A builder of humanoid robots needs a cylindrical joint actuator for shoulders, hips and knees: motor, reduction gearing, angle sensing and controller in one housing. The robot works among people, so a limb must give way when it is pushed, powered or not. The next joint's cables pass through the middle.

The upstream aluminium limb clamps the housing on a 100 mm diameter, from 10 to 55 mm behind its front rim face, with 15 kN of hoop pull, and takes away heat. A 5 mm dowel, 19 mm behind that face, sets the zero. The driven limb is centred on a 55.6 mm spigot, entering 1 mm, and held by eight M4 screws on a 45 mm circle. Power and CAN bus run on from joint to joint. Either of two stop channels must remove torque.

The maker is a drive manufacturer with machining, gear cutting, grinding, electronics and assembly. Its suppliers cover forgings, castings, sheet metal, extrusions, plastics, composites, powder metal, heat treatment, coatings, motors and bearings.

| Item | Target or limit |
|---|---|
| Yearly volume | 5,000 |
| Peak torque, for seconds | 62 N m |
| Payload, for seconds | 20 kg, 0.3 m from the axis |
| Continuous torque | at least 20 N m |
| Speed at continuous torque | at least 120 rpm |
| Supply | 48 V DC, 400 W at continuous rating |
| Radial load at the output face | 2,000 N |
| Length, without plugs | at most 90 mm |
| Diameter outside the clamp band | at most 110 mm |
| Mass | at most 2.4 kg |
| Cable bundle through the middle | 10 mm |
| Lost motion at the output | at most 20 arcminutes |
| Output angle | absolute over a turn at power-on |
| Surroundings | air to 45 °C, housing to 70 °C, dust and splashes |

**Design reasoning**

**What the limb asks of the joint**

A 20 kg load on a 0.3 m limb needs 20 × 9.81 × 0.3 = 59 N m, so 62 N m is a real working peak. Three demands pull against each other: high torque in a 100 mm housing, a limb that gives way to a push, and a free centre for cables. A moderate gear ratio and a large motor diameter suit all three.

**Choosing the layout**

| Choice | Alternative, sized at the limits | Why it loses |
|---|---|---|
| Two planetary stages, 17.4 : 1 | One stage of 4.17 : 1 | The motor would need about 15 N m peak |
| | Strain wave gear, from about 30 : 1 | The limb would feel (30/17.4)² = 3 times the rotor's inertia |
| Gearing in front of the motor | Gearing inside the rotor's 51 mm bore | With a 45 mm ring gear of the same ratio the sun's root is about 12.6 mm: no room for a 10 mm bundle, a tube and the sun's rim |
| Inner rotor | Outer rotor | The windings would lose touch with the clamped sleeve, their heat sink |
| One crossed roller bearing, 8 mm wide | Two ball bearings 60 × 78 × 10 | 12 mm longer: 99 mm in all |
| Separate output encoder | Motor encoder alone | One motor turn is 20.7° of output, so the angle is ambiguous at power-on |

From the front come main bearing, output stage, input stage, partition, motor, encoders, controller and rear cover.

**Torque from motor to flange**

Both stages have a 23-tooth sun, 25-tooth planets and a 73-tooth ring, module 1. Each gives 1 + 73/23 = 4.174, together 17.42. The equal teeth let one long ring gear serve both.

The frameless motor, 85 × 13 mm, gives 1.4 N m continuous and 3.9 N m peak at 2,400 rpm. At 92 % gear efficiency:

- peak: 3.9 × 17.42 × 0.92 = 62.5 N m
- continuous: 1.4 × 17.42 × 0.92 = 22.4 N m
- speed: 2,400 / 17.42 = 138 rpm

Four output planets on a 24 mm radius share the peak: 62 / (4 × 0.024) = 650 N on each pin. Three are enough in the input stage, where each sun mesh carries 3.9 / (3 × 0.0115) = 113 N over 5 mm of face. The output sun's mesh carries about 340 N over 10 mm of face; by Lewis that is 340 / (10 × 1 × 0.33) = 103 MPa, against some 300 MPa for case-hardened teeth bent both ways, which leaves room for uneven sharing. Planets run on caged needles directly on hardened pins.

The ring gear is pressed 0.09 mm tight into the aluminium sleeve. Heat loosens that fit, so two keys back it up. If they carried all 58 N m, each would take about 670 N on 7 × 1 mm of sleeve wall: 96 MPa, which 6061-T6 stands with its yield of about 275 MPa.

**Holding the output bearing in aluminium**

A 2,000 N load at the output face acts 9.6 mm from the bearing's middle: 19 N m. The equivalent load is 2,000 + 2 × 19,200/67.5 = 2.6 kN, against a rating of 8.3 kN.

The front ring holds the outer race with 0.04 mm of press. From 20 to 70 °C aluminium outgrows steel by 76 × 10⁻⁵ × 50 = 0.038 mm, so the seat keeps 0.002 mm at nominal sizes. Tolerances can use that up: the press has to be worked out at the limits of bore and race before release. A shim, picked 0.05 mm thicker than its gap, clamps the race against the ring gear while the front ring flexes. I estimate 12 kN cold and 6 kN at 70 °C. Six M3 screws of class 10.9 at 1.3 N m give about 14 kN.

**Keeping the centre open**

A tube with a 12 mm bore is fixed to the flange and passes through both suns. It carries the cables, and brings the output angle to an encoder ring beside the controller. A second ring on the rotor serves commutation. Both face one small sensor board. Seals on the tube keep grease from the motor and splashes from the electronics.

**Heat and wiring**

At the continuous rating 400 W goes in and 22.4 × 14.4 = 323 W comes out. The other 77 W would heat a bare case of about 0.04 m² by some 190 K at 10 W/m²K, so the clamped limb is essential. The stator sits against the sleeve, and a thermal pad joins the driver board to the cover.

Three phase pins and two thermistor pins stand on a guard over the rotor and plug into the board as the cover is pushed home. A dowel clocks the cover first. None of the unit's own leads crosses a moving joint. Power and bus sockets are at the rear, in pairs for chaining, and the harness is clipped to three posts.

**Making 5,000 a year**

| Pieces | Material | Process and its demand on shape |
|---|---|---|
| Sleeve | aluminium 6061-T6 | turned from extruded tube; bores open toward both ends |
| Front ring, rear cover, partition, rotor hub | aluminium A380 | die-cast, then turned at the fits; draft and fillets |
| Output flange | 42CrMo4 | investment cast, turned, ground, plated |
| Ring gear | 42CrMo4 | turned and broached right through |
| Planets, output sun, sun shaft | 16MnCr5 | turned, hobbed, case-hardened, ground |
| Planet pins | 100Cr6 | turned, hardened, ground |
| Output cage, input carrier | sintered steel | pressed along the axis; pin holes machined |
| Shim; side plate; thrust washers | spring steel; DC01; phosphor bronze | stamped flat |
| Nuts; spacer and encoder carrier | C45; 11SMnPb30 | turned |
| Centre tube | aluminium 6061-T6 | turned, hard anodised |
| Lead guard | PBT-GF30 | injection moulded |
| Pad; gaskets | silicone; foam | die-cut |
| Boards | FR4 | etched and reflowed |

Motor, bearings, needle cages, seals, magnet rings, relay, connectors and screws are bought.

**Assembly from both ends**

The stator goes in from the rear. The rotor, already in its partition, follows from the front on a mandrel that keeps its magnets off the stator. Then come ring gear, input stage and the complete output stage, each stage turned into mesh. The encoder carrier is pressed on the tube to a depth gauged from this unit's own controller, which sets the 0.4 mm sensor gap. The cover closes the rear with four radial screws. For service it comes off rearward, and a puller removes the encoder carrier.

**Check against the brief**

| Target | Verdict |
|---|---|
| 5,000 a year | Processes chosen for it; not costed |
| 62 N m peak | To be tested: 62.5 N m calculated, and 90 % efficiency would miss it; the motor would then have to give 4 N m |
| 20 kg at 0.3 m | To be tested: it takes 59 of the 62.5 N m, which leaves little for the limb's own weight; the buyer must state that, and it may call for a stronger motor |
| 20 N m continuous | 22.4 N m calculated; to be tested hot, in the limb |
| 120 rpm | Met: 138 rpm |
| 48 V, 400 W | To be tested: motor shaft power is 352 W |
| 2,000 N radial | Bearing met, 2.6 of 8.3 kN; the rim joint open until its seating force is raised, then to be tested |
| 90 mm length | Met: 86.6 mm over the relay's hood |
| Diameter | Met: 100 mm in the clamp, 100.6 mm over the rear screw heads |
| 2.4 kg | Estimated 2.1 kg, over my own 1.9 kg budget; to be weighed |
| 10 mm bundle | Met: 12 mm bore |
| 20 arcminutes | To be tested: teeth and needles give (0.05 + 0.02)/24 rad = 10, plus 10/4.17 from the input stage and 7/4.17 from the spline between the stages, about 14 |
| Absolute angle | To be tested: the output ring's tracks of 32 and 31 pole pairs line up once a turn |
| Limb gives way | To be tested, also with the motor's phases shorted; low ratio, no brake |
| Limb and clamp interfaces | Sizes met: 100 mm sleeve, 5 mm dowel hole at 19 mm, 55.6 × 1 mm spigot seat, eight M4 on 45 mm; the sleeve's squeeze under the 15 kN clamp to be tested |
| Chained power and bus | Bus met, two sockets. Power missed at continuous rating: two joints draw 2 × 8 = 16 A, the sockets carry 15 A. Joints at full power together need a feed each, if the buyer agrees, or larger sockets and a battery fuse above the present 15 A |
| Two stop channels | Provided; to be tested |
| 45 °C air, 70 °C housing, dust, splashes | To be tested |

Without a brake, a loaded limb sinks when torque is removed, and with 20 kg on it that can crush someone. So a twin relay on the driver board, normally closed, shorts the motor's phases whenever a stop or a lost supply cuts the drive: the motor slows the fall yet still yields to a push. Its coils take the gate drivers' 12 V, behind both stop switches, and the bridge must stay off until the contacts have opened, an interlock that isn't in the model yet. The capacitors' hood leaves 8.4 mm over the board and the relay is 13.5 mm tall, so it has a hood of its own in the rear cover. A falling 20 kg puts 59 × 0.92 / 17.42 = 3.1 N m on the motor, and the contacts then carry about 26 × 3.1 / 3.9 = 21 A. Whether they stand that, and how fast 20 kg comes down even so, is to be tested. The hazard stays open: the buyer must say what speed is safe, and a failure calls for a larger relay or a slipping brake.

After the shim takes its share, only 0 to 4 kN seats the front rim. That isn't settled: the shim's nip must shrink or the screws must pull harder. I accept these trade-offs. Hot, the main bearing may have up to 0.035 mm of play. A replacement controller needs the encoder gap set again. The plugs have no latch and rely on the clipped harness; if they work loose in a shaking test, latched sockets must replace them.

design.py (build123d, millimetres) builds the pieces and their assembly, and ends with product, the parts list, where each made piece names the folder of its shop programs. Its other words: bodies: what moves as one, the first standing still; joins: how the copies of a body hold; joints: a tree, each at 0 in the pose drawn; couples: gears, screws, belts and cables; cables: drawn only; order: each copy with the way it comes from, and how far; show: about six seconds of the product at work; stands: false if it is held, hung or bolted down; mounted: what a wall, door or bench holds; planet: wheels on a carrier; part_of: the larger machine; yearly: how many are made in a year; spec: the ratings, loads, sizes and flows of such a product; drives: what moves each axis; tools: tool points with their payload; tolerances: datums, sizes and fits that matter, by piece. Part 1 of 2:

FILE: design.py
"""Planetary joint actuator for a humanoid robot: 48 V, 17.4 : 1, 62 N m peak, hollow shaft.

Every round piece has its axis on z, which points from the output face to the rear cover.
Stations (names that end in _Z) are measured from the front ring's rim face.
Sections are lists of (radius, z). Angles run from the top of the unit.
"""
import math
from functools import cache

from build123d import *


# ---- Fits, on the diameter; the plays come off the shaft
SLIP = 0.03
PRESS = 0.02  # light: a head or a shoulder keeps each pin from walking
TUBE_PRESS = 0.05  # the centre tube's two seats, and the motor's knurled pins
GEAR_PRESS = 0.09  # steel in aluminium, pressed in cold; two keys carry the torque when heat loosens it
BEARING_PRESS = 0.04  # the main bearing's seat stays closed up to 70 C
SPIGOT_PLAY = 0.05  # 0.03 is left once the main bearing is pressed in
PIN_UNDER, BORE_OVER = 0.005, 0.015  # needle raceways: pins h5, bores G6
EDGE = 0.3  # broken edge
LEAD = 0.5  # lead-in chamfer
RAMP_L = 1.4  # length of a lead-in that rubber slides over: 20 degrees
HOLE_EDGE = 0.3  # lead-in of a reamed hole
CAST_FILLET = 0.8
M3_CLEAR = 3.4
PITCHES = {2.5: 0.45, 3: 0.5, 4: 0.7}  # ISO coarse threads
FINE_PITCH = 0.75  # of both ring nuts
RELIEF = 1.2  # length of a thread's relief, and its depth on the diameter

# ---- Outside
HOUSING_D = 100  # the limb's split clamp grips this diameter from station 10 to 55, with 15 kN round it
RIM_T = 4.7
SLEEVE_L, SLEEVE_EDGE = 61.6, 0.2
CLOCK_D, CLOCK_DEPTH, CLOCK_Z, CLOCK_ANGLE = 5, 3.5, 19, 270  # a dowel in that clamp sets the joint's zero
LAND_H = 2.1
LAND_D = 77.6
LAND_FOOT_D = 87
LAND_STEP = 0.3
DIMPLE_D, DIMPLE_DEPTH, DIMPLE_CIRCLE = 2.5, 0.4, 74.4
FRONT_SCREWS, FRONT_CIRCLE, FRONT_START = 6, 94, 30
NOTCH_W, NOTCH_R = 6.4, 1
LOW_HEAD_D, LOW_HEAD_H, FRONT_SCREW_L = 5.5, 2, 10  # DIN 7984 M3, class 10.9, tightened to 1.3 N m
FRONT_THREAD, FRONT_DRILL = 8.5, 10.5
REAR_SCREWS, REAR_SCREW_Z, REAR_SCREW_L = 4, 62.7, 6
SUNK_HEAD_D, SUNK_HEAD_PROUD, SUNK_HEAD_R = 6.6, 0.3, 0.2
SEAL_OD, SEAL_W = 65, 3
SEAL_OVERSIZE = 0.4  # of the ribbed rubber over a seal's steel ring; ribs and ring aren't drawn

# ---- Output flange
FLANGE_D = 58
PILOT_D, PILOT_DEPTH = 55.6, 1  # centres the driven limb
FLANGE_FACE_Z = PILOT_DEPTH - LAND_H
OUTPUT_HOLES, OUTPUT_CIRCLE, OUTPUT_SINK = 8, 45, 4.4  # M4
OUTPUT_THREAD, OUTPUT_DRILL = 7, 8.5
POCKET_D, POCKET_FLOOR_Z = 49.2, 5.7
SMALL_LOBE_R, LARGE_LOBE_R = 3.9, 5.5
LOBE_BLEND, POCKET_EDGE_R, POCKET_FLOOR_R = 1.6, 0.7, 1.2
MOUTH_D, THROAT_D, THROAT_Z = 16.6, 12.8, 8.8
RECESS_ID, RECESS_OD, RECESS_DEPTH = 21, 35, 4  # cored out behind the floor

# ---- Main bearing: slim crossed roller bearing 60 x 76 x 8
MAIN_D, MAIN_OD, MAIN_B, MAIN_PITCH, MAIN_ROLLER = 60, 76, 8, 67.5, 3.5
MAIN_PLAY = (0.02, 0.035)  # radial clearance as ordered; the press fit and the clamp take it up
MAIN_Z = 4.5
MAIN_BACK_Z = MAIN_Z + MAIN_B
# The shim is the outer ring's rear shoulder. It is picked in steps of 0.02 to be NIP thicker than its gap, and the front ring's web
# gives by that much as the rim seats: it clamps with about 12 kN cold, and still with 6 kN at 70 C.
SHIM_GAP, NIP, SHIM_OD, SHIM_SEAT_D = 1, 0.05, 81, 81.2
SHIM_T = SHIM_GAP + NIP
INNER_SHOULDER_D, OUTER_SHOULDER_D, SHOULDER_T = 65, 70, 1
NUT_T, NUT_OD, NUT_HOLES, NUT_HOLE_D = 2.5, 67, 4, 1.5
SEAL_LIP_D, SEAL_LIP_T = 62, 0.8  # the shoulder that the seal stops on
FLANGE_BACK_Z = MAIN_BACK_Z + SHOULDER_T

# ---- Gearing: both stages have the same teeth and share the ring gear
MODULE, PRESSURE_ANGLE = 1, 20
SUN_TEETH, PLANET_TEETH = 23, 25
RING_TEETH = SUN_TEETH + 2 * PLANET_TEETH
STAGE_RATIO = 1 + RING_TEETH / SUN_TEETH
ORBIT_R = MODULE * (SUN_TEETH + PLANET_TEETH) / 2
BACKLASH = 0.025  # off each wheel's teeth
SUN_D, PLANET_D = MODULE * (SUN_TEETH + 2), MODULE * (PLANET_TEETH + 2)
RING_TIP_D, RING_ROOT_D = MODULE * (RING_TEETH - 1.6), MODULE * (RING_TEETH + 2.5)
INPUT_ANGLES = [0, 120, 240]
OUTPUT_ANGLES = [45, 135, 225, 315]  # one planet behind each large lobe
INPUT_FACE, OUTPUT_FACE = 5, 10
PIN_D, PLANET_BORE, NEEDLES, NEEDLE_ROW = 8, 11, 12, 5
WASHER_OD, WASHER_T, END_PLAY = 14, 0.5, 0.15  # DIN 988
INPUT_WINDOW = INPUT_FACE + 2 * WASHER_T + END_PLAY
OUTPUT_WINDOW = OUTPUT_FACE + 2 * WASHER_T + END_PLAY
PIN_SEAT, OUTPUT_PIN_L, GREASE_BORE, GREASE_HOLE = 4.5, 18.5, 3, 1.2
GREASE_Z = PIN_SEAT + OUTPUT_WINDOW / 2
CAGE_T, CAGE_BORE, POST_ID, PLANET_ROOM, POST_BLEND = 3, 28, 44, 28.6, 1
CAGE_SCREW_CIRCLE, CAGE_SCREW_L, CAGE_GRIP, CAGE_COUNTERBORE = 54, 12, 8, 6
CAGE_THREAD, CAGE_DRILL = 4.8, 5.8
SPOT_D, SPOT_DEPTH = 15, 0.2  # the washers' seats, cut together with the posts' ends
CARRIER_T, CARRIER_LOBE_R, CARRIER_GAP, SPLINE_D = 4, 7, 0.5, 23.6
CARRIER_Z = FLANGE_BACK_Z + OUTPUT_WINDOW + CAGE_T + CARRIER_GAP
PLATE_T, PLATE_LOBE_R = 1.5, 6
NECK_D, STAKE_D, STAKE_H = 6, 7.2, 0.6
PIN_HEAD_D, PIN_HEAD_H, PIN_COUNTERBORE = 9.6, 0.6, 10
THRUST_ID, THRUST_T, THRUST_PLAY = 14.9, 0.3, 0.15
THRUST_OD = 2 * ORBIT_R - WASHER_OD - 0.5  # captive under the planets, between their washers
OUTPUT_SUN_Z = FLANGE_BACK_Z + THRUST_T + THRUST_PLAY
OUTPUT_SUN_L = CARRIER_Z + CARRIER_T - OUTPUT_SUN_Z
OUTPUT_SUN_BORE = 14.9  # room to float between its planets
GEAR_SEAT_D, RING_GEAR_L, WAIST_D, FRONT_BAND, REAR_BAND = 86, 24.5, 81, 11.5, 3
RING_GEAR_Z = MAIN_BACK_Z + SHIM_GAP
SPIGOT_D, SPIGOT_STEP = 86.5, 0.7  # the ring gear passes this seat freely
SPIGOT_END_Z, SHIM_SEAT_Z = RING_GEAR_Z - 0.2, MAIN_BACK_Z - 0.3  # both stay clear, so that the bearing is clamped
KEY_W, KEY_L, KEY_DEPTH, KEY_EDGE, KEY_ANGLES = 3, 10, 1.8, 0.2, (0, 180)  # DIN 6885 A
KEY_AT, KEY_FLOOR_R, KEY_SEAT_W = FRONT_BAND - KEY_L / 2, GEAR_SEAT_D / 2 - KEY_DEPTH, KEY_W - PRESS  # the seat is P9
KEYWAY_R = KEY_FLOOR_R + KEY_W + 0.1
RUN_OUT_D, RUN_OUT_RAMP, RUN_OUT_L = 89, 3, 8  # the trough in which the sleeve's keyways end
CORD, GLAND_DEPTH, GLAND_W = 1.5, 1.15, 2.1  # both O-rings

# ---- Partition and rotor
PARTITION_Z = RING_GEAR_Z + RING_GEAR_L
SKIRT_L, PARTITION_WALL, DISH_DEPTH, DISH_D, PARTITION_HUB_D = 4, 1.7, 2.9, 63, 33
SKIRT_LAND = 2  # too short to wedge in the bore; the taper behind it holds a bead of sealant
PLANET_TRACK_D, PLANET_TRACK_DEPTH = 76.6, 0.4  # where the input planets pass
ROTOR_SEAT_D, ROTOR_BEARING_OD, ROTOR_BEARING_B = 20, 27, 4  # ball bearing 6704
RIB_D, RIB_L, WAVE_H, SPACER_OD = 25, 2, 1.2, 22.4
SPACER_L = RIB_L + WAVE_H
PARTITION_L = DISH_DEPTH + 2 * ROTOR_BEARING_B + SPACER_L
FRONT_BEARING_Z = PARTITION_Z + DISH_DEPTH
REAR_BEARING_Z = FRONT_BEARING_Z + ROTOR_BEARING_B + SPACER_L
HUB_Z = REAR_BEARING_Z + ROTOR_BEARING_B
HUB_L, HUB_NOSE, HUB_RIM_ID, HUB_STOP_D, HUB_STOP_T = 3.4, 1.1, 46, 54, 0.9
HUB_FLATS, COLLAR_ID, COLLAR_OD = 18.1, 38, 44
WINDOWS, WINDOW_CIRCLE, WINDOW_W, WINDOW_ARC = 4, 31, 3, 45
ROTOR_THREAD_D, ROTOR_NUT_OD, ROTOR_NUT_T = 18, 27, 3.5
ROTOR_NUT_L = ROTOR_NUT_T + SEAL_W
SHAFT_Z = CARRIER_Z + CARRIER_T + THRUST_T + THRUST_PLAY
SHAFT_BORE, SHAFT_COLLAR = 15, 0.6
SHAFT_SHOULDER = FRONT_BEARING_Z - SHAFT_Z
SHAFT_SEAT_END = HUB_Z + HUB_L - 0.4 - SHAFT_Z  # inside the hub, so that the nut clamps
SHAFT_L = HUB_Z + HUB_L + ROTOR_NUT_T - 0.1 - SHAFT_Z

# ---- Frameless motor 85 x 13
STATOR_D, STACK, WINDING_H, STATOR_BORE, AIR_GAP, ROTOR_BORE = 85, 13, 5.5, 63, 0.6, 51
STATOR_RIM, SLOTS, POLES, ROTOR_OVERHANG = 2.2, 18, 20, 2
MOTOR_RATED, MOTOR_PEAK, MOTOR_RPM, EFFICIENCY = 1.4, 3.9, 2400, 0.92
STATOR_Z, STATOR_SEAT_D, STATOR_STOP_D = 46.2, 85.05, 83
ROTOR_Z = STATOR_Z - ROTOR_OVERHANG
SLOT_MOUTH, SLOT_DEPTH = 1.2, 1.2
DOWEL_D, DOWEL_L, DOWEL_DEPTH, DOWEL_R, DOWEL_ANGLE, DOWEL_PLAY = 3, 16, 8, 43.2, 210, 0.1  # in the seam: it keys stator and cover to the sleeve
GUARD_ID, GUARD_H, GUARD_T, GUARD_SKIRT, GUARD_ARC, GUARD_AT = 51.6, 4.2, 1.5, 0.9, 60, 200
TONGUE_L, TONGUE_PLAY = 3, 0.1
GUARD_TOP_Z = STATOR_Z + STACK + GUARD_H

# ---- Encoders, boards and rear cover
MAGNET_Z, MAGNET_T, MOTOR_MAGNET_ID, MOTOR_MAGNET_OD = 61, 2, 41, 49
DISC_OD, DISC_T, DISC_HUB_D, DISC_L, NONIUS_T = 29, 0.8, 15, 3, 0.5  # the output encoder ring's carrier, and the ring
SENSOR_H, SENSOR_GAP = 0.9, 0.4
MASTER_PAIRS, POLE_PAIR_L, HALL_ROW_PITCH = 32, 2.56, 3.6  # the iC-MU reads with two rows of Hall cells, one on each side of its middle
MASTER_R = round(MASTER_PAIRS * POLE_PAIR_L / math.tau, 2)  # the output ring's master track, under the outer row
NONIUS_R = MASTER_R - HALL_ROW_PITCH  # its nonius track, under the inner row
TUBE_D, TUBE_BORE, JOURNAL_D, JOURNAL_PLAY = 14.5, 12, 14, 0.1
BUSH_OD, BUSH_L, BUSH_FLANGE_D, BUSH_FLANGE_T, TUBE_SEAL_OD = 16, 4, 22, 1, 20
BOARD_Z, BOARD_T, BOARD_D, BOARD_HOLE, BOARD_SCREW_HOLE = 67.3, 1.6, 81, 16, 2.7
STACK_H, SPACER_D, ENCODER_T = 1.5, 5, 0.8
DISC_Z = BOARD_Z - STACK_H - ENCODER_T - SENSOR_H - SENSOR_GAP - NONIUS_T - DISC_T
ENCODER_FROM, ENCODER_TO, ENCODER_W, ENCODER_CORNER = 8, 24, 27, 3
COVER_Z, COVER_D, COVER_BORE, COVER_WALL, COVER_TOP_D = 57.6, 95, 86, 2, 86
COVER_SEAL_D = COVER_D - 2 * LEAD  # so the O-ring passes the screw holes without touching them
PAD_T, PAD_GAP, PAD_SIZE, PAD_AT, PAD_CORNER = 1.5, 1.1, (38, 14), (-2, 25), 3
FENCE_W, FENCE_H, FENCE_PLAY = 1.5, 0.5, 0.3  # the low rim that keeps the pad in place
GASKET_T, GASKET_WEB, GASKET_CORNER, GASKET_GRIP = 1.6, 3, 1, 0.2
COVER_HUB_D, COVER_RIB_W, COVER_RIB_H, DRAFT = 25, 2, 1.4, 3
BOSS_D, BOSS_L, BOSS_THREAD, BOSS_DRILL = 6.5, 7.4, 5.3, 6  # the cover's screw holes are all blind, so that none passes its seals
LUG_ID, LUG_OD, LUG_W, LUG_END, LUG_THREAD, LUG_DRILL = 81.8, 88, 8, 2.3, 4, 4.75
COVER_SEAT = BOARD_Z + BOARD_T - COVER_Z  # where the board lies, from the spigot's end
COVER_FLOOR = COVER_SEAT + PAD_GAP
COVER_TOP = COVER_FLOOR + COVER_WALL
COVER_SIDE = RIM_T + SLEEVE_L + 0.5 - COVER_Z
COVER_L = COVER_SEAT + BOSS_L
TUBE_L = COVER_Z + COVER_L - THROAT_Z
# Places on the driver board, seen from its parts side, which faces the motor
ENCODER_SCREWS = [(20, 9.5), (20, -9.5)]
BOARD_SCREWS = [(-30, 19), (-7, -28), (4, 35.5)]  # the last one holds the bridge down on the pad
POWER_SOCKETS, POWER_SIZE, POWER_PITCH, POWER_PIN_HOLE = [(-32, 5), (32, 5)], (5.2, 10.2, 9), 5, 1.8  # XT30
BUS_PINS, BUS_SIZE, BUS_PITCH, BUS_POLES, BUS_OFFSET = [(-32, -10), (32, -10)], (4.5, 13.9, 6), 2, 6, 0.55  # JST PH
BUS_SOCKETS = [(x - math.copysign(BUS_OFFSET, x), y) for x, y in BUS_PINS]
PHASE_R, PHASE_ANGLES = 29.5, (139, 147.5, 156)
CONTACT_D, CONTACT_L, CONTACT_COLLAR_D, CONTACT_COLLAR_H, CONTACT_TAIL_D = 2, 3.2, 3.2, 1.8, 2.4  # the motor's three pins
PHASE_PIN_HOLE, PHASE_SOCKET_H, PHASE_SOCKET_TAIL = 3, 1.7, 1.5
SOLDER_ROOM_W, SOLDER_ROOM_H = 3.8, 0.7
NTC_R, NTC_ANGLE, NTC_PITCH, NTC_PIN, NTC_SOCKET_H, NTC_SUNK = 27.6, 180, 2, 0.5, 2.1, 0.5  # two-pole header on a 2 mm grid
SENSOR_RADII = ((MASTER_R + NONIUS_R) / 2, 20.2)  # the chips' middles: the first lies between the output ring's tracks; at the second the motor ring's field is 57 mT all round
STACK_AT, STACK_SIZE, STACK_HEADER, STACK_BODY_H = (20.5, 0), (5, 6.7), (3.4, 5.5), 1.15  # Molex SlimStack, 16 poles
SOCKET_PLAY = 0.8
BULK_AT, BULK_COUNT, BULK_PITCH = (-18.4, -7.3), 4, 11  # a row of capacitors on the board's back
HOOD_W, HOOD_CORNER, HOOD_WALL = 11.8, 2, 1.5
HOOD_TOP = COVER_SEAT + POWER_SIZE[2] + 0.9  # the posts end here too, clear of the sockets
RELAY_AT, RELAY_SIZE, RELAY_PLAY, RELAY_GAP = (8.2, -25.9), (14, 17.4, 13.5), 1.3, 0.6  # the stop relay, on the board's back
HOODS = [  # place, room and top of each
    (BULK_AT, (HOOD_W, (BULK_COUNT - 1) * BULK_PITCH + HOOD_W), HOOD_TOP),
    (RELAY_AT, (RELAY_SIZE[0] + 2 * RELAY_PLAY, RELAY_SIZE[1] + 2 * RELAY_PLAY), COVER_SEAT + RELAY_SIZE[2] + RELAY_GAP + HOOD_WALL)]
POSTS, POST_THREAD, POST_DRILL = [(30.5, 17.5), (24, -22), (-28, -22)], 5, 6  # M3, for the cables' clips and for drawing the cover out

UP = (Align.CENTER, Align.CENTER, Align.MIN)
DOWN = (Align.CENTER, Align.CENTER, Align.MAX)


# ---- Shared features
def polar(radius, angle):
    return radius * math.cos(math.radians(angle)), radius * math.sin(math.radians(angle))


def behind(places):
    """Places on the driver board as the cover has them: the board lies face down."""
    return [(x, -y) for x, y in places]


def facing_front(z):
    """A face at z that looks toward the output."""
    return Plane((0, 0, z), x_dir=(1, 0, 0), z_dir=(0, 0, -1))


def radial(radius, z, angles):
    """Places round the axis, each looking outward."""
    return [Rot(0, 0, a) * Location((radius, 0, z), (0, 90, 0)) for a in angles]


def section(points, cast_corners=()):
    with BuildSketch(Plane.XZ) as sketch:
        with BuildLine():
            Polyline(*points, close=True)
        make_face()
        if cast_corners:
            fillet([sketch.vertices().sort_by_distance(corner)[0] for corner in cast_corners], CAST_FILLET)
    return sketch.sketch


def ring_section(bore, outside, length, edge=0):
    with BuildSketch(Plane.XZ) as sketch:
        with Locations(((bore + outside) / 4, length / 2)):
            Rectangle((outside - bore) / 2, length)
        if edge:
            chamfer(sketch.vertices(), edge)
    return sketch.sketch


def plain_ring(bore, outside, length, edge=0):
    with BuildPart() as ring:
        revolve(ring_section(bore, outside, length, edge), Axis.Z)
    return ring.part


def hole(d, depth, sink=0):
    """Sinks a hole at each active location, with a 90 degree countersink of that diameter."""
    Cylinder(d / 2, depth, align=DOWN, mode=Mode.SUBTRACT)
    if sink:
        Cone(d / 2, sink / 2, (sink - d) / 2, align=DOWN, mode=Mode.SUBTRACT)


def drill_point(d, depth, angle):
    with Locations((0, 0, -depth)):
        Cone(0, d / 2, d / 2 / math.tan(math.radians(angle / 2)), align=DOWN, mode=Mode.SUBTRACT)


def tapped_hole(d, thread, drilled, sink=0):
    hole(d, thread, sink)
    hole(d - PITCHES[d], drilled)


def spanner_holes(bore, outside):
    return [polar((bore + outside) / 4, k * 360 / NUT_HOLES) for k in range(NUT_HOLES)]


def ring_nut(thread_d, outside, length, seal_seat=()):
    """A round nut for a pin spanner, with the section of a seal's seat in its outer end if it has one."""
    bore, floor = seal_seat[-1] if seal_seat else (thread_d / 2, 0)
    with BuildPart() as nut:
        revolve(ring_section(thread_d, outside, length), Axis.Z)
        if seal_seat:
            revolve(section([(0, length), *seal_seat, (0, floor)]), Axis.Z, mode=Mode.SUBTRACT)
        with Locations((0, 0, length)), Locations(*spanner_holes(2 * bore, outside)):
            hole(NUT_HOLE_D, length - floor)
    return nut.part


def flank(teeth, start_d, tip_d, thinner, steps=4):
    """(radius, angle from the tooth's middle) along an involute flank."""
    alpha = math.radians(PRESSURE_ANGLE)
    base = MODULE * teeth / 2 * math.cos(alpha)
    half = (math.pi / 2 - thinner / MODULE) / teeth + math.tan(alpha) - alpha
    first, last = (math.sqrt(max((d / 2 / base) ** 2 - 1, 0)) for d in (start_d, tip_d))
    rolls = [first + (last - first) * k / steps for k in range(steps + 1)]
    return [(base * math.hypot(1, t), math.degrees(half - t + math.atan(t))) for t in rolls]


def toothed(teeth, root_d, tip_d, thinner):
    """The outline of an involute wheel, with a tooth on +x."""
    side, pitch = flank(teeth, root_d, tip_d, thinner), 360 / teeth
    (foot, wide), (tip, narrow) = side[0], side[-1]
    with BuildSketch() as sketch:
        with BuildLine():
            for a in (k * pitch for k in range(teeth)):
                Spline(*[polar(r, a - half) for r, half in side])
                ThreePointArc(polar(tip, a - narrow), polar(tip, a), polar(tip, a + narrow))
                Spline(*[polar(r, a + half) for r, half in reversed(side)])
                ThreePointArc(polar(foot, a + wide), polar(root_d / 2, a + pitch / 2), polar(foot, a + pitch - wide))
        make_face()
    return sketch.sketch


@cache
def wheel_outline(teeth):
    return toothed(teeth, MODULE * (teeth - 2.5), MODULE * (teeth + 2) + 0.1, BACKLASH)


def trilobe(lobe_r):
    """A rounded triangle about the three input pins."""
    with BuildSketch() as sketch:
        RegularPolygon(ORBIT_R, len(INPUT_ANGLES))
        offset(amount=lobe_r)
    return sketch.sketch


FRONT_ANGLES = [FRONT_START + k * 360 / FRONT_SCREWS for k in range(FRONT_SCREWS)]
REAR_ANGLES = [k * 360 / REAR_SCREWS for k in range(REAR_SCREWS)]
FRONT_PLACES = [polar(FRONT_CIRCLE / 2, a) for a in FRONT_ANGLES]
DOWEL_PLACE = polar(DOWEL_R, DOWEL_ANGLE)
PHASE_PINS, NTC_SOCKET = [polar(PHASE_R, a) for a in PHASE_ANGLES], polar(NTC_R, NTC_ANGLE)
INPUT_PINS = [polar(ORBIT_R, a) for a in INPUT_ANGLES]
OUTPUT_PINS = [polar(ORBIT_R, a) for a in OUTPUT_ANGLES]
CAGE_SCREWS = [polar(CAGE_SCREW_CIRCLE / 2, a - 45) for a in OUTPUT_ANGLES]


# ---- Housing
SLEEVE_STOP, SLEEVE_SEAT, SLEEVE_STEP = PARTITION_Z + SKIRT_L - RIM_T, RING_GEAR_Z - RIM_T, COVER_Z - RIM_T
GLAND_R, RUN_OUT = SPIGOT_D / 2 + GLAND_DEPTH, SLEEVE_SEAT + FRONT_BAND
SLEEVE_FRONT_BORE = [
    (GLAND_R + SLEEVE_EDGE, 0), (GLAND_R, LEAD), (GLAND_R, GLAND_W), (SPIGOT_D / 2 + EDGE, GLAND_W), (SPIGOT_D / 2, GLAND_W + EDGE),
    (SPIGOT_D / 2, SLEEVE_SEAT - SPIGOT_STEP), (GEAR_SEAT_D / 2, SLEEVE_SEAT), (GEAR_SEAT_D / 2, SLEEVE_STOP), (STATOR_STOP_D / 2, SLEEVE_STOP)]
SLEEVE_TROUGH = [
    (GEAR_SEAT_D / 2, RUN_OUT), (RUN_OUT_D / 2, RUN_OUT + RUN_OUT_RAMP), (RUN_OUT_D / 2, RUN_OUT + RUN_OUT_L - RUN_OUT_RAMP), (GEAR_SEAT_D / 2, RUN_OUT + RUN_OUT_L)]
SLEEVE_REAR_BORE = [
    (COVER_D / 2 + EDGE, SLEEVE_L), (COVER_D / 2, SLEEVE_L - 2 * EDGE), (COVER_D / 2, SLEEVE_STEP + GLAND_W + RAMP_L - 0.1),
    (COVER_SEAL_D / 2, SLEEVE_STEP + GLAND_W - 0.1), (COVER_SEAL_D / 2, SLEEVE_STEP), (STATOR_SEAT_D / 2 + EDGE, SLEEVE_STEP),
    (STATOR_SEAT_D / 2, SLEEVE_STEP - LEAD), (STATOR_SEAT_D / 2, STATOR_Z - RIM_T), (STATOR_STOP_D / 2, STATOR_Z - RIM_T)]
SLEEVE_REAR_EDGE = [(HOUSING_D / 2 - SLEEVE_EDGE, SLEEVE_L), (HOUSING_D / 2, SLEEVE_L - SLEEVE_EDGE)]
KEYWAY_L = RUN_OUT + RUN_OUT_L / 2


def make_sleeve():
    with BuildPart() as sleeve:
        revolve(section([(HOUSING_D / 2, 0), *SLEEVE_FRONT_BORE, *SLEEVE_REAR_BORE[::-1], *SLEEVE_REAR_EDGE]), Axis.Z)
        revolve(section([(0, RUN_OUT), *SLEEVE_TROUGH, (0, RUN_OUT + RUN_OUT_L)]), Axis.Z, mode=Mode.SUBTRACT)
        Box(2 * KEYWAY_R, KEY_W, KEYWAY_L, align=UP, mode=Mode.SUBTRACT)  # both keyways
        with Locations(facing_front(0)), PolarLocations(FRONT_CIRCLE / 2, FRONT_SCREWS, FRONT_START):
            tapped_hole(3, FRONT_THREAD, FRONT_DRILL)
        with Locations((*DOWEL_PLACE, SLEEVE_STEP)):
            hole(DOWEL_D, DOWEL_DEPTH)
            drill_point(DOWEL_D, DOWEL_DEPTH, 140)
        with Locations(*radial(HOUSING_D / 2, REAR_SCREW_Z - RIM_T, REAR_ANGLES)):
            hole(M3_CLEAR, (HOUSING_D - COVER_D) / 2 + 1, SUNK_HEAD_D)
        with Locations(*radial(HOUSING_D / 2, CLOCK_Z - RIM_T, [CLOCK_ANGLE])):
            hole(CLOCK_D, CLOCK_DEPTH, CLOCK_D + 2 * HOLE_EDGE)
            drill_point(CLOCK_D, CLOCK_DEPTH, 118)
    return sleeve.part


RING_FACE = [(LAND_D / 2, -LAND_H), (LAND_FOOT_D / 2, -LAND_STEP), (LAND_FOOT_D / 2, 0), (HOUSING_D / 2, 0), (HOUSING_D / 2, RIM_T)]
SPIGOT_R, BEARING_SEAT_R = (SPIGOT_D - SPIGOT_PLAY) / 2, (MAIN_OD - BEARING_PRESS) / 2
RING_SPIGOT = [(SPIGOT_R - LEAD, SPIGOT_END_Z), (SPIGOT_R, SPIGOT_END_Z - RAMP_L), (SPIGOT_R, RIM_T)]
SEAL_STOP_Z = SEAL_W - LAND_H
RING_BEARING_BORE = [
    (SHIM_SEAT_D / 2, SPIGOT_END_Z), (SHIM_SEAT_D / 2, SHIM_SEAT_Z), (BEARING_SEAT_R + EDGE, SHIM_SEAT_Z), (BEARING_SEAT_R, SHIM_SEAT_Z - LEAD),
    (BEARING_SEAT_R, MAIN_Z), (OUTER_SHOULDER_D / 2, MAIN_Z), (OUTER_SHOULDER_D / 2, SEAL_STOP_Z + SEAL_LIP_T), (SEAL_LIP_D / 2, SEAL_STOP_Z + SEAL_LIP_T)]
RING_SEAL_BORE = [(SEAL_OD / 2 + 0.15, -LAND_H), (SEAL_OD / 2, LEAD - LAND_H), (SEAL_OD / 2, SEAL_STOP_Z), (SEAL_LIP_D / 2, SEAL_STOP_Z)]


def notched_rim():
    """The rim's outline, with a round-lipped notch for each screw head."""
    with BuildSketch() as rim:
        Circle(HOUSING_D / 2)
        with PolarLocations(FRONT_CIRCLE / 2 + NOTCH_W / 2, FRONT_SCREWS, FRONT_START):
            SlotCenterToCenter(NOTCH_W, NOTCH_W, mode=Mode.SUBTRACT)
        fillet([v for v in rim.vertices() if math.hypot(v.X, v.Y) > HOUSING_D / 2 - 0.01 and abs(v.Y) > 0.01], NOTCH_R)
    return rim.sketch


def make_front_ring():
    with BuildPart() as ring:
        revolve(section([*RING_FACE, *RING_SPIGOT[::-1], *RING_BEARING_BORE, *RING_SEAL_BORE[::-1]]), Axis.Z)
        with BuildSketch():
            Circle(HOUSING_D / 2 + 1)
            add(notched_rim(), mode=Mode.SUBTRACT)
        extrude(amount=LOW_HEAD_H, mode=Mode.SUBTRACT)
        with Locations(facing_front(0)), PolarLocations(FRONT_CIRCLE / 2, FRONT_SCREWS, FRONT_START):
            hole(M3_CLEAR, RIM_T)
        with Locations(facing_front(-LAND_H)), PolarLocations(DIMPLE_CIRCLE / 2, FRONT_SCREWS, FRONT_START):
            hole(DIMPLE_D, DIMPLE_DEPTH)
    return ring.part


def make_bearing_shim():
    return plain_ring(OUTER_SHOULDER_D, SHIM_OD, SHIM_T)


COVER_R, COVER_NECK_R = (COVER_D - 2 * SLIP) / 2, (COVER_SEAL_D - 2 * SLIP) / 2
COVER_SPIGOT = [
    (COVER_NECK_R - GLAND_DEPTH - EDGE, 0), (COVER_NECK_R - GLAND_DEPTH, EDGE), (COVER_NECK_R - GLAND_DEPTH, GLAND_W), (COVER_NECK_R, GLAND_W),
    (COVER_R, GLAND_W + RAMP_L), (COVER_R, COVER_SIDE)]
COVER_BUSH_BORE = [(BUSH_OD / 2 + EDGE, COVER_FLOOR), (BUSH_OD / 2, COVER_FLOOR + EDGE), (BUSH_OD / 2, COVER_L - SEAL_W)]
COVER_SEAL_BORE = [(TUBE_SEAL_OD / 2 + EDGE, COVER_L), (TUBE_SEAL_OD / 2, COVER_L - LEAD), (TUBE_SEAL_OD / 2, COVER_L - SEAL_W)]
COVER_BOSSES = behind(ENCODER_SCREWS + BOARD_SCREWS)


def cast_boss(height, lean):
    """A drafted boss with a fillet at its root, on a foot that lies in the wall."""
    root, foot = (BOSS_D / 2, 0), BOSS_D / 2 + 1
    with BuildPart() as boss:
        revolve(section([(0, -LEAD), (foot, -LEAD), (foot, 0), root, (BOSS_D / 2 - lean * height, height), (0, height)], [root]), Axis.Z)
    return boss.part


def hood_outline(place, size, grown):
    with BuildSketch() as outline, Locations(*behind([place])):
        RectangleRounded(size[0] + 2 * grown, size[1] + 2 * grown, HOOD_CORNER + grown)
    return outline.sketch


def cast_hood(place, size, top):
    """A hood over the capacitors or the relay, with a fillet at its root, on a foot that lies in the wall."""
    with BuildPart() as hood:
        extrude(hood_outline(place, size, HOOD_WALL), top - COVER_TOP, taper=DRAFT)
        extrude(hood_outline(place, size, HOOD_WALL + 1), -LEAD)
        _, foot, roof = hood.faces().filter_by(Plane.XY).sort_by(Axis.Z)
        fillet(foot.inner_wires()[0].edges() + roof.edges(), CAST_FILLET)
    return hood.part


def hood_room(place, size, top):
    with BuildPart() as room:
        with BuildSketch(Plane.XY.offset(COVER_FLOOR)):
            add(hood_outline(place, size, 0))
        extrude(amount=top - HOOD_WALL - COVER_FLOOR, taper=DRAFT)
        fillet(room.edges().group_by(Axis.Z)[-1], CAST_FILLET)
    return room.part


def solder_room():
    """For what runs through the phase sockets' holes."""
    with BuildPart() as room:
        with BuildSketch(Plane.XY.offset(COVER_FLOOR)):
            SlotArc(Edge.make_circle(PHASE_R, start_angle=-PHASE_ANGLES[-1], end_angle=-PHASE_ANGLES[0]), SOLDER_ROOM_W)
        extrude(amount=SOLDER_ROOM_H, taper=DRAFT)
    return room.part


def cover_body(spigot, bore):
    """The cover with its bosses, ribs, hoods and socket windows, round the given spigot and centre bore."""
    lean = math.tan(math.radians(DRAFT))
    hub = [(COVER_HUB_D / 2, COVER_TOP), (COVER_HUB_D / 2 - lean * (COVER_L - COVER_TOP), COVER_L)]
    wall = [(COVER_BORE / 2 - lean * z, z) for z in (COVER_FLOOR, spigot[0][1])]
    boss, post = cast_boss(COVER_L - COVER_TOP, lean), cast_boss(HOOD_TOP - COVER_TOP, lean)
    hoods, rooms = [cast_hood(*h) for h in HOODS], [*[hood_room(*h) for h in HOODS], solder_room()]
    with BuildPart() as cover:
        revolve(section([*spigot, (COVER_TOP_D / 2, COVER_TOP), *hub, *bore[::-1], *wall], [hub[0], wall[0]]), Axis.Z)
        for x, y in COVER_BOSSES:  # a rib ties each boss to the hub
            with BuildSketch(Plane.XY.offset(COVER_TOP)):
                unit = Vector(x, y).normalized()
                start = unit * (COVER_HUB_D / 2 - LEAD)
                SlotCenterPoint((start + Vector(x, y)) / 2, (x, y), COVER_RIB_W)
            extrude(amount=COVER_RIB_H, taper=2 * DRAFT)
        with Locations((0, 0, COVER_TOP)), Locations(*COVER_BOSSES):
            add(boss)
        with Locations((0, 0, COVER_TOP)), Locations(*behind(POSTS)):
            add(post)
        with Locations((0, 0, COVER_TOP)):
            add(hoods)
        add(rooms, mode=Mode.SUBTRACT)
        with BuildSketch(Plane.XY.offset(COVER_FLOOR)):
            with Locations(*COVER_BOSSES):
                Circle(BOSS_D / 2)
        extrude(amount=-PAD_GAP, taper=DRAFT)
        with BuildSketch(Plane.XY.offset(COVER_FLOOR)):  # a lug behind each rear screw
            with PolarLocations((LUG_ID + LUG_OD) / 4, REAR_SCREWS):
                RectangleRounded((LUG_OD - LUG_ID) / 2, LUG_W, 1)
        extrude(amount=LUG_END - COVER_FLOOR, taper=DRAFT / 2)
        with BuildSketch(Plane.XY.offset(COVER_FLOOR)):
            with Locations(*behind([PAD_AT])):
                for grown, mode in ((FENCE_PLAY + FENCE_W, Mode.ADD), (FENCE_PLAY, Mode.SUBTRACT)):
                    RectangleRounded(PAD_SIZE[0] + 2 * grown, PAD_SIZE[1] + 2 * grown, PAD_CORNER + grown, mode=mode)
            with Locations(*behind(PHASE_PINS[:1])):  # the rim is left open behind the nearest phase socket
                Circle(PHASE_PIN_HOLE, mode=Mode.SUBTRACT)
        extrude(amount=-FENCE_H)
        with BuildSketch(Plane.XY.offset(COVER_FLOOR)):
            for places, (w, l, _) in ((POWER_SOCKETS, POWER_SIZE), (BUS_SOCKETS, BUS_SIZE)):
                with Locations(*behind(places)):
                    RectangleRounded(w + SOCKET_PLAY, l + SOCKET_PLAY, 0.8)
        extrude(amount=COVER_WALL, taper=-DRAFT, mode=Mode.SUBTRACT)
    return cover.part


def make_rear_cover():
    with BuildPart() as cover:
        add(cover_body(COVER_SPIGOT, COVER_BUSH_BORE + COVER_SEAL_BORE[::-1]))
        with Locations(facing_front(COVER_SEAT)), Locations(*ENCODER_SCREWS, *BOARD_SCREWS):
            tapped_hole(2.5, BOSS_THREAD, BOSS_DRILL)
        with Locations(*radial(COVER_R, REAR_SCREW_Z - COVER_Z, REAR_ANGLES)):
            tapped_hole(3, LUG_THREAD, LUG_DRILL)
        with Locations((0, 0, HOOD_TOP)), Locations(*behind(POSTS)):
            tapped_hole(3, POST_THREAD, POST_DRILL)
        with Locations(DOWEL_PLACE):  # the cover goes on one way only, and is clocked before the motor's pins meet their sockets
            Cylinder((DOWEL_D + DOWEL_PLAY) / 2, DOWEL_L - DOWEL_DEPTH + LEAD, align=UP, mode=Mode.SUBTRACT)
    return cover.part


PARTITION_R = (GEAR_SEAT_D - SLIP) / 2
PARTITION_SKIRT = [(PARTITION_R - EDGE, 0), (PARTITION_R, EDGE), (PARTITION_R, SKIRT_LAND), (PARTITION_R - EDGE, SKIRT_L)]
WEB_BACK = DISH_DEPTH + PARTITION_WALL
PARTITION_BACK = [  # as cast, 1 mm clear of the windings
    (PARTITION_R - PARTITION_WALL, SKIRT_L), (PARTITION_R - PARTITION_WALL - EDGE, PARTITION_WALL), (DISH_D / 2 + 2, PARTITION_WALL),
    (DISH_D / 2 - 0.5, WEB_BACK), (PARTITION_HUB_D / 2 + 3, WEB_BACK), (PARTITION_HUB_D / 2 + LEAD, WEB_BACK + 2), (PARTITION_HUB_D / 2, PARTITION_L)]
PARTITION_DISH = [(DISH_D / 2 - 1, DISH_DEPTH), (DISH_D / 2, PLANET_TRACK_DEPTH), (PLANET_TRACK_D / 2, PLANET_TRACK_DEPTH), (PLANET_TRACK_D / 2, 0)]
RIB_FRONT = DISH_DEPTH + ROTOR_BEARING_B
PARTITION_FRONT_SEAT = [(ROTOR_BEARING_OD / 2 + EDGE, DISH_DEPTH), (ROTOR_BEARING_OD / 2, DISH_DEPTH + EDGE), (ROTOR_BEARING_OD / 2, RIB_FRONT), (RIB_D / 2, RIB_FRONT)]
PARTITION_REAR_SEAT = [(ROTOR_BEARING_OD / 2 + EDGE, PARTITION_L), (ROTOR_BEARING_OD / 2, PARTITION_L - EDGE), (ROTOR_BEARING_OD / 2, RIB_FRONT + RIB_L), (RIB_D / 2, RIB_FRONT + RIB_L)]


def make_partition():
    with BuildPart() as partition:
        outline = [*PARTITION_SKIRT, *PARTITION_BACK, *PARTITION_REAR_SEAT, *PARTITION_FRONT_SEAT[::-1], *PARTITION_DISH]
        revolve(section(outline, [*PARTITION_BACK[1:3], *PARTITION_BACK[4:6], PARTITION_DISH[0]]), Axis.Z)
    return partition.part


GEAR_R, GUIDE_R = (GEAR_SEAT_D + GEAR_PRESS) / 2, (GEAR_SEAT_D - SLIP) / 2  # the rear band leads the front one in
WAIST_RAMP = GEAR_SEAT_D - WAIST_D
RING_GEAR_OUTSIDE = [
    (GEAR_R - EDGE, 0), (GEAR_R, EDGE), (GEAR_R, FRONT_BAND), (WAIST_D / 2, FRONT_BAND + WAIST_RAMP), (WAIST_D / 2, RING_GEAR_L - REAR_BAND - WAIST_RAMP / 2),
    (GUIDE_R, RING_GEAR_L - REAR_BAND), (GUIDE_R, RING_GEAR_L - LEAD), (GUIDE_R - EDGE, RING_GEAR_L)]
RING_GEAR_MOUTH = [(RING_TIP_D / 2 + LEAD, 0), (RING_TIP_D / 2, LEAD)]  # leads the planets' teeth in


def make_ring_gear():
    with BuildPart() as gear:
        revolve(section([(0, LEAD), *RING_GEAR_MOUTH[::-1], *RING_GEAR_OUTSIDE, (0, RING_GEAR_L)]), Axis.Z)
        extrude(toothed(RING_TEETH, RING_TIP_D, RING_ROOT_D, -BACKLASH), RING_GEAR_L, dir=(0, 0, 1), mode=Mode.SUBTRACT)
        with BuildSketch(*radial(KEY_FLOOR_R, KEY_AT, KEY_ANGLES)):
            SlotOverall(KEY_L, KEY_SEAT_W)
        extrude(amount=KEY_W, mode=Mode.SUBTRACT)
    return gear.part


# ---- Output stage
THREAD_START_Z = MAIN_Z - NUT_T - 0.2
THREAD_END_Z = MAIN_Z - 0.1
MAIN_SEAT_R = (MAIN_D - 0.01) / 2
FLANGE_OUTSIDE = [
    (FLANGE_D / 2 - EDGE, -LAND_H), (FLANGE_D / 2, LEAD - LAND_H), (FLANGE_D / 2, THREAD_START_Z), (MAIN_D / 2 - LEAD, THREAD_START_Z),
    (MAIN_D / 2, THREAD_START_Z + LEAD), (MAIN_D / 2, THREAD_END_Z), ((MAIN_D - RELIEF) / 2, THREAD_END_Z), ((MAIN_D - RELIEF) / 2, THREAD_END_Z + RELIEF),
    (MAIN_SEAT_R, THREAD_END_Z + RELIEF), (MAIN_SEAT_R, MAIN_BACK_Z), (INNER_SHOULDER_D / 2, MAIN_BACK_Z), (INNER_SHOULDER_D / 2, FLANGE_BACK_Z)]
FLANGE_RECESS = [
    (RECESS_OD / 2, FLANGE_BACK_Z), (RECESS_OD / 2 - 1.5, FLANGE_BACK_Z - RECESS_DEPTH),
    (RECESS_ID / 2 + 1.5, FLANGE_BACK_Z - RECESS_DEPTH), (RECESS_ID / 2, FLANGE_BACK_Z)]
FLANGE_TUBE_SEAT = [(TUBE_D / 2 + EDGE, FLANGE_BACK_Z), (TUBE_D / 2, FLANGE_BACK_Z - EDGE), (TUBE_D / 2, THROAT_Z), (THROAT_D / 2, THROAT_Z)]
FLANGE_PILOT = [(PILOT_D / 2 + EDGE, -LAND_H), (PILOT_D / 2, EDGE - LAND_H), (PILOT_D / 2, FLANGE_FACE_Z)]


def flange_body(outside, bore, cast_corners=()):
    """The flange with its lobed pocket and centre cone, inside the given section."""
    with BuildPart() as flange:
        revolve(section([*outside, *bore, (0, bore[-1][1]), (0, FLANGE_FACE_Z)], [*FLANGE_RECESS[1:3], *cast_corners]), Axis.Z)
        with BuildSketch(Plane.XY.offset(FLANGE_FACE_Z)) as pocket:
            Circle(POCKET_D / 2)
            with PolarLocations(OUTPUT_CIRCLE / 2, OUTPUT_HOLES // 2):
                Circle(SMALL_LOBE_R, mode=Mode.SUBTRACT)
            with PolarLocations(OUTPUT_CIRCLE / 2, OUTPUT_HOLES // 2, OUTPUT_ANGLES[0]):
                Circle(LARGE_LOBE_R, mode=Mode.SUBTRACT)
            fillet([v for v in pocket.vertices() if math.hypot(v.X, v.Y) > POCKET_D / 2 - 0.01], LOBE_BLEND)
        extrude(amount=POCKET_FLOOR_Z - FLANGE_FACE_Z, mode=Mode.SUBTRACT)

        def level(z):
            return [e for e in flange.edges().filter_by_position(Axis.Z, z - 0.01, z + 0.01) if math.hypot((e @ 0).X, (e @ 0).Y) < POCKET_D / 2 + 0.01]

        fillet(level(POCKET_FLOOR_Z), POCKET_FLOOR_R)
        fillet(level(FLANGE_FACE_Z), POCKET_EDGE_R)
        with Locations((0, 0, POCKET_FLOOR_Z)):
            Cone(MOUTH_D / 2, THROAT_D / 2, THROAT_Z - POCKET_FLOOR_Z, align=UP, mode=Mode.SUBTRACT)
        fillet([e for e in level(POCKET_FLOOR_Z) if e.is_closed], POCKET_FLOOR_R)
    return flange.part


def make_output_flange():
    with BuildPart() as flange:
        add(flange_body([*FLANGE_PILOT[::-1], *FLANGE_OUTSIDE], [*FLANGE_RECESS, *FLANGE_TUBE_SEAT]))
        with Locations(facing_front(FLANGE_FACE_Z)), PolarLocations(OUTPUT_CIRCLE / 2, OUTPUT_HOLES):
            tapped_hole(4, OUTPUT_THREAD, OUTPUT_DRILL, OUTPUT_SINK)
        with Locations((0, 0, FLANGE_BACK_Z)):
            with Locations(*OUTPUT_PINS):
                hole(PIN_D, PIN_SEAT, PIN_D + 2 * HOLE_EDGE)
            with Locations(*CAGE_SCREWS):
                tapped_hole(3, CAGE_THREAD, CAGE_DRILL)
    return flange.part


def make_bearing_nut():  # M60 x 0.75
    return ring_nut(MAIN_D, NUT_OD, NUT_T)


def cage_posts():
    """The four posts that stand between the output planets."""
    with BuildSketch() as posts:
        Circle(INNER_SHOULDER_D / 2)
        Circle(POST_ID / 2, mode=Mode.SUBTRACT)
        with Locations(*OUTPUT_PINS):
            Circle(PLANET_ROOM / 2, mode=Mode.SUBTRACT)
        fillet([v for v in posts.vertices() if abs(v.Y) > 0.01], POST_BLEND)
    return posts.sketch

def make_output_cage():
    with BuildPart() as cage:
        extrude(cage_posts(), OUTPUT_WINDOW)
        with BuildSketch(Plane.XY.offset(OUTPUT_WINDOW - SPOT_DEPTH)):
            Circle(INNER_SHOULDER_D / 2)
            Circle(CAGE_BORE / 2, mode=Mode.SUBTRACT)
        extrude(amount=CAGE_T + SPOT_DEPTH)
        with Locations(facing_front(OUTPUT_WINDOW - SPOT_DEPTH)), Locations(*OUTPUT_PINS):
            hole(SPOT_D, SPOT_DEPTH)
        with Locations(facing_front(OUTPUT_WINDOW)), Locations(*OUTPUT_PINS):
            hole(NECK_D, CAGE_T, NECK_D + 2 * HOLE_EDGE)
        with Locations((0, 0, OUTPUT_WINDOW + CAGE_T)), Locations(*CAGE_SCREWS):
            hole(M3_CLEAR, OUTPUT_WINDOW + CAGE_T)
            hole(CAGE_COUNTERBORE, OUTPUT_WINDOW + CAGE_T - CAGE_GRIP)
    return cage.part


def planet(face):
    with BuildPart() as wheel:
        revolve(ring_section(PLANET_BORE + BORE_OVER, PLANET_D, face, EDGE), Axis.Z)
        extrude(wheel_outline(PLANET_TEETH), face, dir=(0, 0, 1), mode=Mode.INTERSECT)
    return wheel.part


def make_output_planet():
    return planet(OUTPUT_FACE)


def make_input_planet():
    return planet(INPUT_FACE)


PIN_SEAT_R, RACE_R = (PIN_D + PRESS) / 2, (PIN_D - PIN_UNDER) / 2
TAIL_R, TAIL_START, RACE_EDGE = (NECK_D - SLIP) / 2, PIN_SEAT + OUTPUT_WINDOW - 0.1, 0.15
OUTPUT_PIN_OUTSIDE = [
    (PIN_SEAT_R - EDGE, 0), (PIN_SEAT_R, LEAD), (PIN_SEAT_R, PIN_SEAT), (RACE_R, PIN_SEAT), (RACE_R, TAIL_START - RACE_EDGE), (RACE_R - RACE_EDGE, TAIL_START),
    (TAIL_R, TAIL_START), (TAIL_R, OUTPUT_PIN_L - LEAD), (TAIL_R - EDGE, OUTPUT_PIN_L)]
GREASE_DEPTH = OUTPUT_PIN_L - GREASE_Z + GREASE_HOLE


def make_output_pin():  # pressed into the flange, a slip fit in the cage; its shoulder lies in front of the cage's plate, so that it can't walk out
    with BuildPart() as pin:
        revolve(section([(0, 0), *OUTPUT_PIN_OUTSIDE, (0, OUTPUT_PIN_L)]), Axis.Z)
        with Locations((0, 0, OUTPUT_PIN_L)):
            hole(GREASE_BORE, GREASE_DEPTH)
        with Locations(Location((RACE_R, 0, GREASE_Z), (0, 90, 0))):
            hole(GREASE_HOLE, RACE_R)  # feeds the gap between the two needle rows
    return pin.part


OUTPUT_SUN_OUTSIDE = [
    (SUN_D / 2 - EDGE, 0), (SUN_D / 2, EDGE), (SUN_D / 2, OUTPUT_SUN_L - CARRIER_T), ((SPLINE_D + PRESS) / 2, OUTPUT_SUN_L - CARRIER_T),
    ((SPLINE_D + PRESS) / 2, OUTPUT_SUN_L - EDGE), (SPLINE_D / 2 - EDGE, OUTPUT_SUN_L)]
OUTPUT_SUN_INSIDE = [
    (OUTPUT_SUN_BORE / 2 + EDGE, 0), (OUTPUT_SUN_BORE / 2, EDGE), (OUTPUT_SUN_BORE / 2, OUTPUT_SUN_L - EDGE), (OUTPUT_SUN_BORE / 2 + EDGE, OUTPUT_SUN_L)]


def make_output_sun():  # its teeth, turned down, are the spline for the input carrier
    with BuildPart() as sun:
        revolve(section([*OUTPUT_SUN_OUTSIDE, *OUTPUT_SUN_INSIDE[::-1]]), Axis.Z)
        extrude(wheel_outline(SUN_TEETH), OUTPUT_SUN_L, dir=(0, 0, 1), mode=Mode.INTERSECT)
    return sun.part


def make_thrust_washer():
    return plain_ring(THRUST_ID, THRUST_OD, THRUST_T)


TUBE_SEAT_L, TRACK_START, TRACK_END = FLANGE_BACK_Z - THROAT_Z, HUB_Z + HUB_L - THROAT_Z, DISC_Z + DISC_L - THROAT_Z
TUBE_SEAT_R, TRACK_R, JOURNAL_R = (TUBE_D + TUBE_PRESS) / 2, (JOURNAL_D + TUBE_PRESS) / 2, (JOURNAL_D - JOURNAL_PLAY) / 2
TUBE_OUTSIDE = [  # the track takes the gearbox's seal and the encoder's carrier; every step is a cone, so that nothing catches
    (TUBE_D / 2 - EDGE, 0), (TUBE_SEAT_R, LEAD), (TUBE_SEAT_R, TUBE_SEAT_L), (TUBE_D / 2, TUBE_SEAT_L), (TUBE_D / 2, TRACK_START - RAMP_L),
    (TRACK_R, TRACK_START), (TRACK_R, TRACK_END), (JOURNAL_R, TRACK_END + LEAD), (JOURNAL_R, TUBE_L - 2 * LEAD), (JOURNAL_R - EDGE, TUBE_L)]
TUBE_INSIDE = [(TUBE_BORE / 2 + EDGE, 0), (TUBE_BORE / 2, EDGE), (TUBE_BORE / 2, TUBE_L - EDGE), (TUBE_BORE / 2 + EDGE, TUBE_L)]


def make_centre_tube():  # carries the output angle to the rear, and the next joint's cables through
    with BuildPart() as tube:
        revolve(section([*TUBE_OUTSIDE, *TUBE_INSIDE[::-1]]), Axis.Z)
    return tube.part


DISC_OUTSIDE = [(DISC_HUB_D / 2, DISC_L), (DISC_HUB_D / 2, DISC_T), (DISC_OD / 2, DISC_T), (DISC_OD / 2, 0)]


def make_encoder_carrier():  # the output encoder ring's back iron; a puller takes it off the tube without touching the ring
    with BuildPart() as carrier:
        revolve(section([(JOURNAL_D / 2, 0), (JOURNAL_D / 2, DISC_L), *DISC_OUTSIDE]), Axis.Z)
    return carrier.part


# ---- Input stage
def spline_outline():
    return toothed(SUN_TEETH, MODULE * (SUN_TEETH - 2.1), SPLINE_D, 0)


def make_input_carrier():
    with BuildPart() as carrier:
        with BuildSketch():
            add(trilobe(CARRIER_LOBE_R))
            add(spline_outline(), mode=Mode.SUBTRACT)
        extrude(amount=CARRIER_T)
        with Locations(facing_front(0)), Locations(*INPUT_PINS):
            hole(PIN_COUNTERBORE, PIN_HEAD_H)
        with Locations(facing_front(PIN_HEAD_H)), Locations(*INPUT_PINS):
            hole(PIN_D, CARRIER_T, PIN_D + 2 * HOLE_EDGE)
    return carrier.part


def make_side_plate():
    with BuildPart() as plate:
        with BuildSketch():
            add(trilobe(PLATE_LOBE_R))
            Circle(CAGE_BORE / 2, mode=Mode.SUBTRACT)
            with Locations(*INPUT_PINS):
                Circle(NECK_D / 2, mode=Mode.SUBTRACT)
        extrude(amount=PLATE_T)
    return plate.part


NECK_R, NECK_START = (NECK_D - 2 * SLIP) / 2, CARRIER_T + INPUT_WINDOW
INPUT_PIN_SHANK = [
    (PIN_HEAD_D / 2, 0), (PIN_HEAD_D / 2, PIN_HEAD_H), (PIN_SEAT_R, PIN_HEAD_H), (PIN_SEAT_R, CARRIER_T), (RACE_R, CARRIER_T),
    (RACE_R, NECK_START - RACE_EDGE), (RACE_R - RACE_EDGE, NECK_START), (NECK_R, NECK_START)]


def make_input_pin():  # headed at one end; the soft other end is staked over the side plate
    top = NECK_START + PLATE_T
    head = [(NECK_R, top), (STAKE_D / 2, top), (STAKE_D / 2, top + STAKE_H), (0, top + STAKE_H)]
    with BuildPart() as pin:
        revolve(section([(0, 0), *INPUT_PIN_SHANK, *head]), Axis.Z)
    return pin.part


# ---- Rotor
SHAFT_SEAT_R = (ROTOR_SEAT_D - 0.01) / 2
SHAFT_OUTSIDE = [
    (SUN_D / 2 - EDGE, 0), (SUN_D / 2, EDGE), (SUN_D / 2, SHAFT_SHOULDER - SHAFT_COLLAR), (SPACER_OD / 2, SHAFT_SHOULDER - SHAFT_COLLAR),
    (SPACER_OD / 2, SHAFT_SHOULDER), (SHAFT_SEAT_R, SHAFT_SHOULDER), (SHAFT_SEAT_R, SHAFT_SEAT_END - EDGE), (SHAFT_SEAT_R - EDGE, SHAFT_SEAT_END),
    (ROTOR_THREAD_D / 2 - LEAD, SHAFT_SEAT_END), (ROTOR_THREAD_D / 2 - LEAD, SHAFT_SEAT_END + RELIEF), (ROTOR_THREAD_D / 2, SHAFT_SEAT_END + RELIEF),
    (ROTOR_THREAD_D / 2, SHAFT_L - LEAD), (ROTOR_THREAD_D / 2 - LEAD, SHAFT_L)]
SHAFT_INSIDE = [(SHAFT_BORE / 2 + EDGE, 0), (SHAFT_BORE / 2, EDGE), (SHAFT_BORE / 2, SHAFT_L)]
FLATS_START = HUB_Z - SHAFT_Z - 0.2


def make_sun_shaft():  # the input sun is cut on the rotor's shaft
    with BuildPart() as shaft:
        revolve(section([*SHAFT_OUTSIDE, *SHAFT_INSIDE[::-1]]), Axis.Z)
        with BuildSketch():  # the gaps between the teeth
            Circle(SUN_D)
            add(wheel_outline(SUN_TEETH), mode=Mode.SUBTRACT)
        extrude(amount=SHAFT_SHOULDER, mode=Mode.SUBTRACT)
        with Locations((0, 0, FLATS_START)), PolarLocations((HUB_FLATS - SLIP) / 2, 2):
            Box(2, ROTOR_SEAT_D, SHAFT_L, align=(Align.MIN, Align.CENTER, Align.MIN), mode=Mode.SUBTRACT)  # two flats drive the hub
    return shaft.part


SPACER_BORE = 20.1


def make_bearing_spacer():
    return plain_ring(SPACER_BORE, SPACER_OD, SPACER_L)


HUB_STOP = ROTOR_Z - HUB_Z
HUB_FRONT = HUB_STOP - HUB_STOP_T
HUB_MAGNET = MAGNET_Z - HUB_Z
HUB_R, HUB_SPIGOT_R = (ROTOR_BORE - SLIP) / 2, MOTOR_MAGNET_ID / 2 - SLIP
HUB_RIM = [(HUB_R - LEAD, HUB_L), (HUB_R, HUB_L - LEAD), (HUB_R, HUB_STOP), (HUB_STOP_D / 2, HUB_STOP), (HUB_STOP_D / 2, HUB_FRONT)]
HUB_CUP = [(HUB_RIM_ID / 2 + LEAD, HUB_FRONT), (HUB_RIM_ID / 2, HUB_NOSE), (SPACER_OD / 2 + LEAD, HUB_NOSE), (SPACER_OD / 2, 0)]
HUB_COLLAR = [
    (COLLAR_ID / 2, HUB_MAGNET + MAGNET_T), (HUB_SPIGOT_R - EDGE, HUB_MAGNET + MAGNET_T), (HUB_SPIGOT_R, HUB_MAGNET + MAGNET_T - EDGE),
    (HUB_SPIGOT_R, HUB_MAGNET), (COLLAR_OD / 2, HUB_MAGNET), (COLLAR_OD / 2, HUB_L)]


def hub_windows():
    """The drafted openings between the hub's four spokes."""
    with BuildPart() as windows:
        for middle in ((k + 0.5) * 360 / WINDOWS for k in range(WINDOWS)):
            with BuildSketch(Plane.XY.offset(HUB_NOSE)):
                SlotArc(Edge.make_circle(WINDOW_CIRCLE / 2, start_angle=middle - WINDOW_ARC / 2, end_angle=middle + WINDOW_ARC / 2), WINDOW_W)
            extrude(amount=HUB_L, taper=-DRAFT)
    return windows.part


def make_rotor_hub():
    with BuildPart() as hub:
        revolve(section([*HUB_RIM, *HUB_CUP, (0, 0), (0, HUB_L), (COLLAR_ID / 2, HUB_L), *HUB_COLLAR], HUB_CUP[1:3]), Axis.Z)
        add(hub_windows(), mode=Mode.SUBTRACT)
        with BuildSketch():
            Circle(ROTOR_SEAT_D / 2)
            Rectangle(HUB_FLATS, 2 * ROTOR_SEAT_D, mode=Mode.INTERSECT)
        extrude(amount=HUB_L, mode=Mode.SUBTRACT)
    return hub.part


NUT_SEAL_BORE = [(TUBE_SEAL_OD / 2 + EDGE, ROTOR_NUT_L), (TUBE_SEAL_OD / 2, ROTOR_NUT_L - LEAD), (TUBE_SEAL_OD / 2, ROTOR_NUT_T)]


def make_rotor_nut():  # M18 x 0.75; its seal runs on the centre tube and keeps the grease in the gearbox
    return ring_nut(ROTOR_THREAD_D, ROTOR_NUT_OD, ROTOR_NUT_L, NUT_SEAL_BORE)


WINDING_OUTER_R, WINDING_INNER_R = STATOR_D / 2 - STATOR_RIM, STATOR_BORE / 2 + 1.3
GUARD_R = WINDING_INNER_R - 0.1
